**Product**
A sprocket for single-strand roller chain. It mounts on the shaft with a standard split taper bush, which the customer buys separately.

**Who needs it and why**
Builders and repairers of conveyors and packing machines use many shaft sizes. They want one stocked wheel that suits them all without machining.

**Must fit**
- Chain 06B-1 to ISO 606: pitch 9.525 mm, roller 6.35 mm, inner width 5.72 mm, plates 8.26 mm high.
- Shafts from 14 to 28 mm.
- Any bush size that dealers stock: 1008 (shafts to 25 mm), 1210 (to 32 mm), 1215 (the same, but longer) or 1610 (to 42 mm). All start at 14 mm or less.

**Targets**
- Chain travel per turn: 200 to 260 mm.
- Outside diameter: at most 85 mm, for existing guards.
- Length along the shaft: at most 30 mm.
- Chain centreline: within 4 mm of the wheel's machine-side end, to keep the load close to the gear motor's bearing.
- Mass: at most 400 g.
- Chain pull: 1,300 N at up to 100 rpm, with frequent starts.
- Fitting and removal: from the shaft's free end, with hand tools, and no heat or puller.
- Bush screws get lost when bushes are reused, so supply one with each wheel.

**Environment**
Indoors and dry, with the chain oiled by brush or drip.

**Volume and cost**
- 2,000 a year, in lots of a few hundred.
- Factory cost: at most €15, with no tooling charge that needs a larger volume to pay back.

**Maker**
A power-transmission machine shop with lathes, machining centres, gear hobbing, broaching, grinding, welding and presses. Regular suppliers offer forging, casting, sintering, laser cutting, heat treatment, plating and standard fasteners.

## Design

**What the wheel has to carry**

The brief asks for 1,300 N of chain pull with frequent starts. At a pitch radius of 36.5 mm that is 47 Nm.

The larger load comes from the bush. Its screws drive it down a cone, and the cone tries to burst the hub. So the hub wall needs more attention than the teeth, and the chain limits how thick that wall can be.

**Choosing the bush**

A 1008 stops at 25 mm shafts, so it fails the 28 mm end of the range.

A 1610 covers the range, but its cone opens to 57.15 mm. Even with 27 teeth, the most that the chain travel allows, the hub can be only about 72 mm. That leaves 7.5 mm of wall before any screw holes are cut. A 1210 gets 7.7 mm with 24 teeth, from smaller bar.

The 1215 has the 1210's large end but is 38.1 mm long. It breaks the 30 mm limit and adds about 150 g, which also breaks the mass limit.

The 1210 takes shafts to 32 mm and is 25.4 mm long. It fixes these features of the wheel:

- a cone 47.6 mm at the large end, 4 degrees a side, which narrows to 44.05 mm over 25.4 mm
- two half holes threaded 3/8 BSW on a 44.4 mm circle, 170 degrees apart
- a plain half hole 95 degrees from each of them, for removal

**Choosing the tooth count**

Chain travel allows 21 to 27 teeth. The hub wall narrows that.

At 20 Nm a screw gives 10.5 to 13 kN of thrust, from torque over 0.16 to 0.2 times its diameter. Two screws at the high end give 26 kN. With friction of 0.15, the cone is pressed with 26 / (sin 4° + 0.15 cos 4°) = 119 kN. The hoop force in each wall is that over 2π, or 18.9 kN.

ISO 606 limits the hub under the chain to p·cot(180°/z) − 1.04 × 8.26 − 0.76 mm.

- **23 teeth:** the hub can be 59.9 mm. The section behind a threaded half hole is about 86 mm², and the mean stress is about 220 N/mm².
- **24 teeth:** the hub can be 63.0 mm. The wall behind the thread is 4.54 mm, or 6.3 mm to the root circle within the toothed disc. The section is about 125 mm² and the mean stress about 151 N/mm².

I take the yield of C45 as 305 N/mm² and allow 60 percent of it, 183 N/mm², as a mean. So 23 teeth fail and 24 pass on the mean. That leaves out the bending behind the half holes and the notch of the thread, which must be worked out before release.

With 25 teeth of the same height the tip circle would be 80 mm, which leaves nothing to turn on 80 mm bar. I take 24. One turn moves 24 × 9.525 = 228.6 mm of chain.

**Teeth that suit the chain**

The pitch circle is 72.97 mm, the root circle 66.56 mm and the tip circle 77 mm. The root is 0.06 mm under its nominal diameter, because its tolerance lies wholly below nominal.

The teeth are 5.3 mm wide, which leaves 0.42 mm inside the chain. Their sides curve in at a 10 mm radius, by 1 mm a side at the tip, to lead the inner plates on.

If one tooth took all 1,300 N, the shear at the end of the roller seat would be 1,300 / (3.26 × 5.1) = 78 N/mm². With bending from a load at the pitch circle I estimate about 210 N/mm², still to be tested.

**Keeping the hub out of the chain's way**

At 63 mm the hub clears the link plates by about 0.5 mm. The corner between hub and disc gets only a 0.4 mm fillet, which passes the plates by about 0.1 mm.

This corner also decides between one piece and two. A laser-cut disc welded to a turned hub would save bar, but a weld bead in that corner would foul the plates, and on the toothed face only about 6 mm lies between the screw holes and the tooth roots. The wheel is therefore one piece.

**Which way round it sits**

The disc is flush with one end, which puts the chain centreline 2.65 mm from it. That end faces the machine. A disc at mid-length would put the chain 12.7 mm out.

The cone is widest at the hub face, so the bush enters and its screws are turned from the shaft's free end.

**Gripping and letting go**

The hub carries the thread for the two tightening screws, and the bush has plain pockets with floors. Each screw climbs the hub's thread and pushes the bush inwards. One turn moves it 1.59 mm and closes it by 0.22 mm on the diameter.

At the low end of thrust the cone slips at 0.15 × 96 kN × 22.9 mm = 330 Nm, against 47 Nm of work.

The cone's 4 degrees are well below a friction angle of about 8.5 degrees, so the bush stays in by itself and has to be pushed out. For that the hub has the plain half hole, 9.8 mm across and 14 mm deep. It stops 11.4 mm short of the toothed face, so a screw in the bush's own thread has a floor to push on. Breaking the cone free takes about 7.6 kN at the low thrust, and one screw gives 10.5 kN.

**Making it from bar**

Forging would save steel: the sawn slug weighs about 1.2 kg and the wheel about 310 g. But nearly every face needs cutting anyway, and dies for one tooth count would load the cost of only 2,000 wheels a year. Sintering has the same tooling problem. The €15 aim points to 80 mm C45 bar on standard machines.

The order of work shapes the part:

1. Drill a 30 mm core and turn a short grip on extra stock at the toothed end.
2. Drill and tap the screw holes while they are still whole. A drill or tap cutting on one side only would wander. The threads run right through, so the tap can pass out at the far face.
3. Turn the hub, the back of the disc and the cone in one chucking, so that they share an axis. The cone cuts the holes in half.
4. Reverse the wheel onto its hub, face off the grip, and turn the tooth sides and rim.
5. Mill the teeth, centred on the finished bore. The 3.25 mm seat radius lets a 6 mm cutter pass. A sprocket hob would be quicker, but is hard to justify in lots of a few hundred.
6. Tumble and oil. Plating would build up in the cone, where the fit and friction matter.

The teeth stay unhardened. At 100 rpm with an oiled chain I accept the wear and save a heat-treatment step.

**The supplied screw**

The one bought part is the bush's own screw: 3/8 BSW by 5/8 inch, flat point, in hardened alloy steel, with a 3/16 inch hexagon socket.

**Packing and fitting**

The screw is run in from the toothed face, socket first, where the thread wraps just over half of it, though only in about the first 10 mm. It can still drop out until a bush fills the other half of the hole, so wheel and screw go into one bag.

The installer takes the screw out and degreases the cone. Then the bush goes in, both screws are started, and the wheel slides onto the keyed shaft. The screws are tightened in turn to 20 Nm.

**Check against the brief**

- Chain fit: met at nominal sizes. The teeth are within ISO 606, but the hub is right at its limit, so its turning tolerance must all lie below 63 mm. The 0.1 mm at the fillet is to be tested with a chain.
- Shafts 14 to 28 mm: met; the 1210 covers 14 to 32 mm.
- Chain travel: met, 228.6 mm against 200 to 260 mm.
- Outside diameter: met, 77 mm against 85 mm.
- Length: met, 25.4 mm against 30 mm.
- Chain centreline: met, 2.65 mm from the end against 4 mm.
- Mass: met, 315 g with the screw against 400 g.
- Chain pull with frequent starts: to be tested. The sums above leave margin in the cone, the wall's mean stress and the teeth, for steady load and a dry cone. Fatigue of the wall and the tooth roots is still to be calculated.
- Fitting and removal with hand tools: to be tested with a gauge bush, which must also confirm the 170 degrees between the screws.
- Screw supplied: met, one per wheel.
- Cost: not costed. Bar stock, no dies, no hardening and no plating serve it, but steel, machine time and screw have to be priced against the €15 first.

Still open:

- The thread roots can yield a little at first tightening, and more if the cone is oily: at a friction of 0.1 the wall's mean stress is about 195 N/mm², over the 183 allowed. With 24 teeth, the chain leaves no room for a larger hub, so the wheel needs a stronger steel unless the local stresses show that the wall stays elastic even then.

Weak spots I accept:

- The removal screw will mark the floor of its half hole.
- Soft teeth will wear sooner than hardened ones.

design.py (build123d, millimetres) builds the pieces and their assembly, and ends with product, the parts list, where each made piece names the folder of its shop programs. Its other words: bodies: what moves as one, the first standing still; joints: a tree, each at 0 in the pose drawn; order: each copy with the way it comes from, and how far; show: about six seconds of the product at work; stands: false if it is held, hung or bolted down; mounted: what a wall, door or bench holds; comes_out: pulls right out; spins: how it spins; part_of: the larger machine; yearly: how many are made in a year; spec: the ratings, loads, sizes and flows of such a product; lead: screwed in along its way.

FILE: design.py
from math import radians, sin, sqrt, tan

from build123d import *


# Teeth to ISO 606, for 06B-1 roller chain
TEETH = 24
CHAIN_PITCH = 9.525
ROLLER_D = 6.35
ROOT_RELIEF = 0.03
SEAT_R = 3.25
SEAT_ANGLE = 135
FLANK_R = 24
FLANK_SWEEP = 10  # degrees: the flank runs out beyond the tip circle
TIP_D = 77
TOOTH_W = 5.3
SIDE_R = 10
SIDE_RELIEF = 1
PITCH_R = CHAIN_PITCH / 2 / sin(radians(180 / TEETH))
ROOT_R = PITCH_R - ROLLER_D / 2 - ROOT_RELIEF
TIP_R = TIP_D / 2
SIDE_START_R = TIP_R - sqrt(SIDE_R**2 - (SIDE_R - SIDE_RELIEF) ** 2)

# Cone and half holes to the standard of the 1210 taper bush, which is sold apart and enters at the hub face
LENGTH = 25.4
LARGE_END_D = 47.6
CONE_ANGLE = 4  # a side
TAPER = 2 * tan(radians(CONE_ANGLE))
SMALL_END_D = LARGE_END_D - TAPER * LENGTH
HOLE_CIRCLE_D = 44.4  # half holes set out to the standard bush's circle
HOLE_ANGLE = 95  # each way from the jacking pocket: the screws lie 170 apart, so the bush matches one way only
HOLE_CHAMFER = 0.6
POCKET_D = 9.8  # plain blind half hole for jacking the bush out
POCKET_DEPTH = 14

# Hub: 20 Nm a screw at most; the thread roots may then yield a little, and the wall behind them stays elastic
HUB_D = 63
HUB_FILLET = 0.4  # ends below the chain's plates
CHAMFER = 0.5

# Socket set screw of the 1210 bush: 3/8 BSW x 5/8 inch with a flat point, thread to BS 84
SCREW_D = 9.525
SCREW_L = 15.9
SCREW_CHAMFER = 1.3
POINT_D = 5.2
POINT_BEVEL = 0.3
THREAD_PITCH = IN / 16
THREAD_ANGLE = 55
THREAD_DEPTH = 0.8  # drawn to the depth that the tapped hole engages
THREAD_ROOT_W = 0.25
SOCKET_AF = 4.76  # for a 3/16 inch key
SOCKET_DEPTH = 5

POSE_ANGLE = 97.5
CHAIN_PULL = 1300  # newtons in service, 47 Nm at the pitch circle


def polar(radius, angle):
    return Vector(radius, 0).rotate(Axis.Z, angle)


# One side of the tooth gap that lies on +X
ROOT = Vector(ROOT_R, 0)
SEAT_END = Vector(ROOT_R + SEAT_R, 0) - polar(SEAT_R, -SEAT_ANGLE / 2)
FLANK_CENTRE = SEAT_END - polar(FLANK_R, -SEAT_ANGLE / 2)
FLANK_END = FLANK_CENTRE + polar(FLANK_R, FLANK_SWEEP - SEAT_ANGLE / 2)

POCKET_AT = polar(HOLE_CIRCLE_D / 2, 0)
HOLES_AT = [polar(HOLE_CIRCLE_D / 2, side * HOLE_ANGLE) for side in (-1, 1)]


def make_sprocket():
    """Axis along Z, toothed face on z = 0, hub upward."""
    with BuildSketch() as tooth_gap:
        with BuildLine():
            RadiusArc(ROOT, SEAT_END, SEAT_R)
            RadiusArc(SEAT_END, FLANK_END, -FLANK_R)
            Line(FLANK_END, (FLANK_END.X, 0))
            mirror(about=Plane.XZ)
        make_face()

    with BuildPart() as sprocket:
        # Disc with rounded tooth sides, hub and cone
        with BuildSketch(Plane.XZ) as blank:
            with BuildLine():
                body = Polyline((SIDE_START_R, 0), (SMALL_END_D / 2, 0), (LARGE_END_D / 2, LENGTH),
                                (HUB_D / 2, LENGTH), (HUB_D / 2, TOOTH_W), (SIDE_START_R, TOOTH_W))
                rim = Line((TIP_R, TOOTH_W - SIDE_RELIEF), (TIP_R, SIDE_RELIEF))
                RadiusArc(body @ 1, rim @ 0, SIDE_R)
                RadiusArc(rim @ 1, body @ 0, SIDE_R)
            make_face()
            small_end = blank.vertices().sort_by(Axis.X)[0]
            hub_face = blank.vertices().group_by(Axis.Y)[-1]
            chamfer([small_end, *hub_face], CHAMFER)
            fillet(blank.vertices().sort_by_distance((HUB_D / 2, TOOTH_W))[0], HUB_FILLET)
        revolve(axis=Axis.Z)

        # Tooth gaps
        with BuildSketch():
            with PolarLocations(0, TEETH):
                add(tooth_gap.sketch)
        extrude(amount=TOOTH_W, mode=Mode.SUBTRACT)

        # Two half holes, tapped 3/8 BSW right through and countersunk at both faces
        for face in (Location((0, 0, LENGTH)), Rotation(180, 0, 0)):
            with Locations(face), Locations(HOLES_AT):
                CounterSinkHole(SCREW_D / 2, SCREW_D / 2 + HOLE_CHAMFER, counter_sink_angle=90)

        # Jacking pocket
        with Locations((0, 0, LENGTH)), Locations(POCKET_AT):
            Hole(POCKET_D / 2, POCKET_DEPTH)
    return sprocket.part


def make_set_screw():
    """Socket face on z = 0, point toward -Z."""
    root_r = SCREW_D / 2 - THREAD_DEPTH
    root = Vector(root_r, THREAD_ROOT_W / 2)
    mouth = root + polar(1.25 * THREAD_DEPTH, THREAD_ANGLE / 2)
    with BuildPart() as groove_turn:
        with BuildLine():
            Helix(THREAD_PITCH, THREAD_PITCH, root_r)
        with BuildSketch(Plane.XZ):
            Polygon((root.X, -root.Y), (mouth.X, -mouth.Y), mouth, root, align=None)
        sweep(is_frenet=True)

    with BuildPart() as screw:
        with BuildSketch():
            Circle(SCREW_D / 2)
        extrude(amount=POINT_BEVEL - SCREW_L)
        chamfer(screw.edges().filter_by(GeomType.CIRCLE), SCREW_CHAMFER)

        # Shallow bevel round the flat of the point
        with Locations((0, 0, POINT_BEVEL / 2 - SCREW_L)):
            Cone(POINT_D / 2, SCREW_D / 2 - SCREW_CHAMFER, POINT_BEVEL)

        # The thread, which lies open to the bore
        for turn in range(round(SCREW_L / THREAD_PITCH)):
            with Locations((0, 0, turn * THREAD_PITCH + POINT_BEVEL - SCREW_L)):
                add(groove_turn.part, mode=Mode.SUBTRACT)

        # Hexagon socket
        with BuildSketch():
            RegularPolygon(SOCKET_AF / 2, 6, major_radius=False)
        extrude(amount=-SOCKET_DEPTH, mode=Mode.SUBTRACT)
    return screw.part


SPROCKET_PLACE = Location((0, 0, TIP_R), (-90, 0, POSE_ANGLE))
SCREW_PLACE = SPROCKET_PLACE * Location(HOLES_AT[0] + (0, 0, SCREW_L))  # point level with the toothed face

if __name__ == "__main__":
    assembly = Compound(children=[
        SPROCKET_PLACE * make_sprocket(),  # Sprocket-1
        SCREW_PLACE * make_set_screw(),  # Set screw-1
    ])

product = {
    "name": "Taper bush simplex chain sprocket 06B-1, 24 teeth, for bush 1210",
    "yearly": 2000,
    "part_of": "roller chain drive",
    "stands": False,
    "mounted": ["Sprocket-1"],  # held on the machine's shaft by the bush
    "pieces": {
        "Sprocket": {"folder": "sprocket", "material": "steel C45", "finish": "bright steel",
                     "threads": [{"male": False, "d": SCREW_D, "pitch": THREAD_PITCH,
                                  "from": [at.X, at.Y, LENGTH], "to": [at.X, at.Y, 0]} for at in HOLES_AT]},
        "Set screw": {"bought": "hexagon socket set screw 3/8 BSW x 5/8 inch, flat point",
                      "material": "alloy steel 42CrMo4", "finish": "bright steel",  # class 45H
                      "threads": [{"male": True, "d": SCREW_D, "pitch": THREAD_PITCH,
                                   "from": [0, 0, 0], "to": [0, 0, -SCREW_L]}]},
    },
    "bodies": {"wheel": ["Sprocket-1"], "screw": ["Set screw-1"]},
    # The bush is the other half of the hole: until it is in, the screw only lies in the thread and can drop out
    "joints": [{"name": "unscrew", "type": "screw", "on": "wheel", "moves": "screw",
                "at": list(SCREW_PLACE.position), "axis": [0, 1, 0], "pitch": THREAD_PITCH,
                "range": [-360 * SCREW_L / THREAD_PITCH, 360 * LENGTH / THREAD_PITCH],  # out at either face
                "comes_out": True}],
    # The whole product turns as one with the machine's shaft
    "spins": {"axis": [0, 1, 0], "at": list(SPROCKET_PLACE.position)},
    "order": [{"put": ["Sprocket-1"]},
              {"put": ["Set screw-1"], "from": [0, -1, 0], "travel": SCREW_L + 5,  # at the hole's narrow end
               "lead": THREAD_PITCH, "at": list(SCREW_PLACE.position)}],
    "show": [{"move": {"unscrew": 720}, "seconds": 1},
             {"move": {"unscrew": 0}, "seconds": 1},
             {"move": {"spin": 360}, "seconds": 4, "steady": True}],
    "spec": {"size": [TIP_D, LENGTH, TIP_D], "grams": 315,
             "mates": [["Sprocket-1", "taper hub 1210"], ["Sprocket-1", "sprocket 06B"]],
             "loads": [{"on": "Sprocket-1", "newtons": CHAIN_PULL, "way": [1, 0, 0],
                        "at": [0, TOOTH_W / 2, TIP_R + PITCH_R]}]},
}
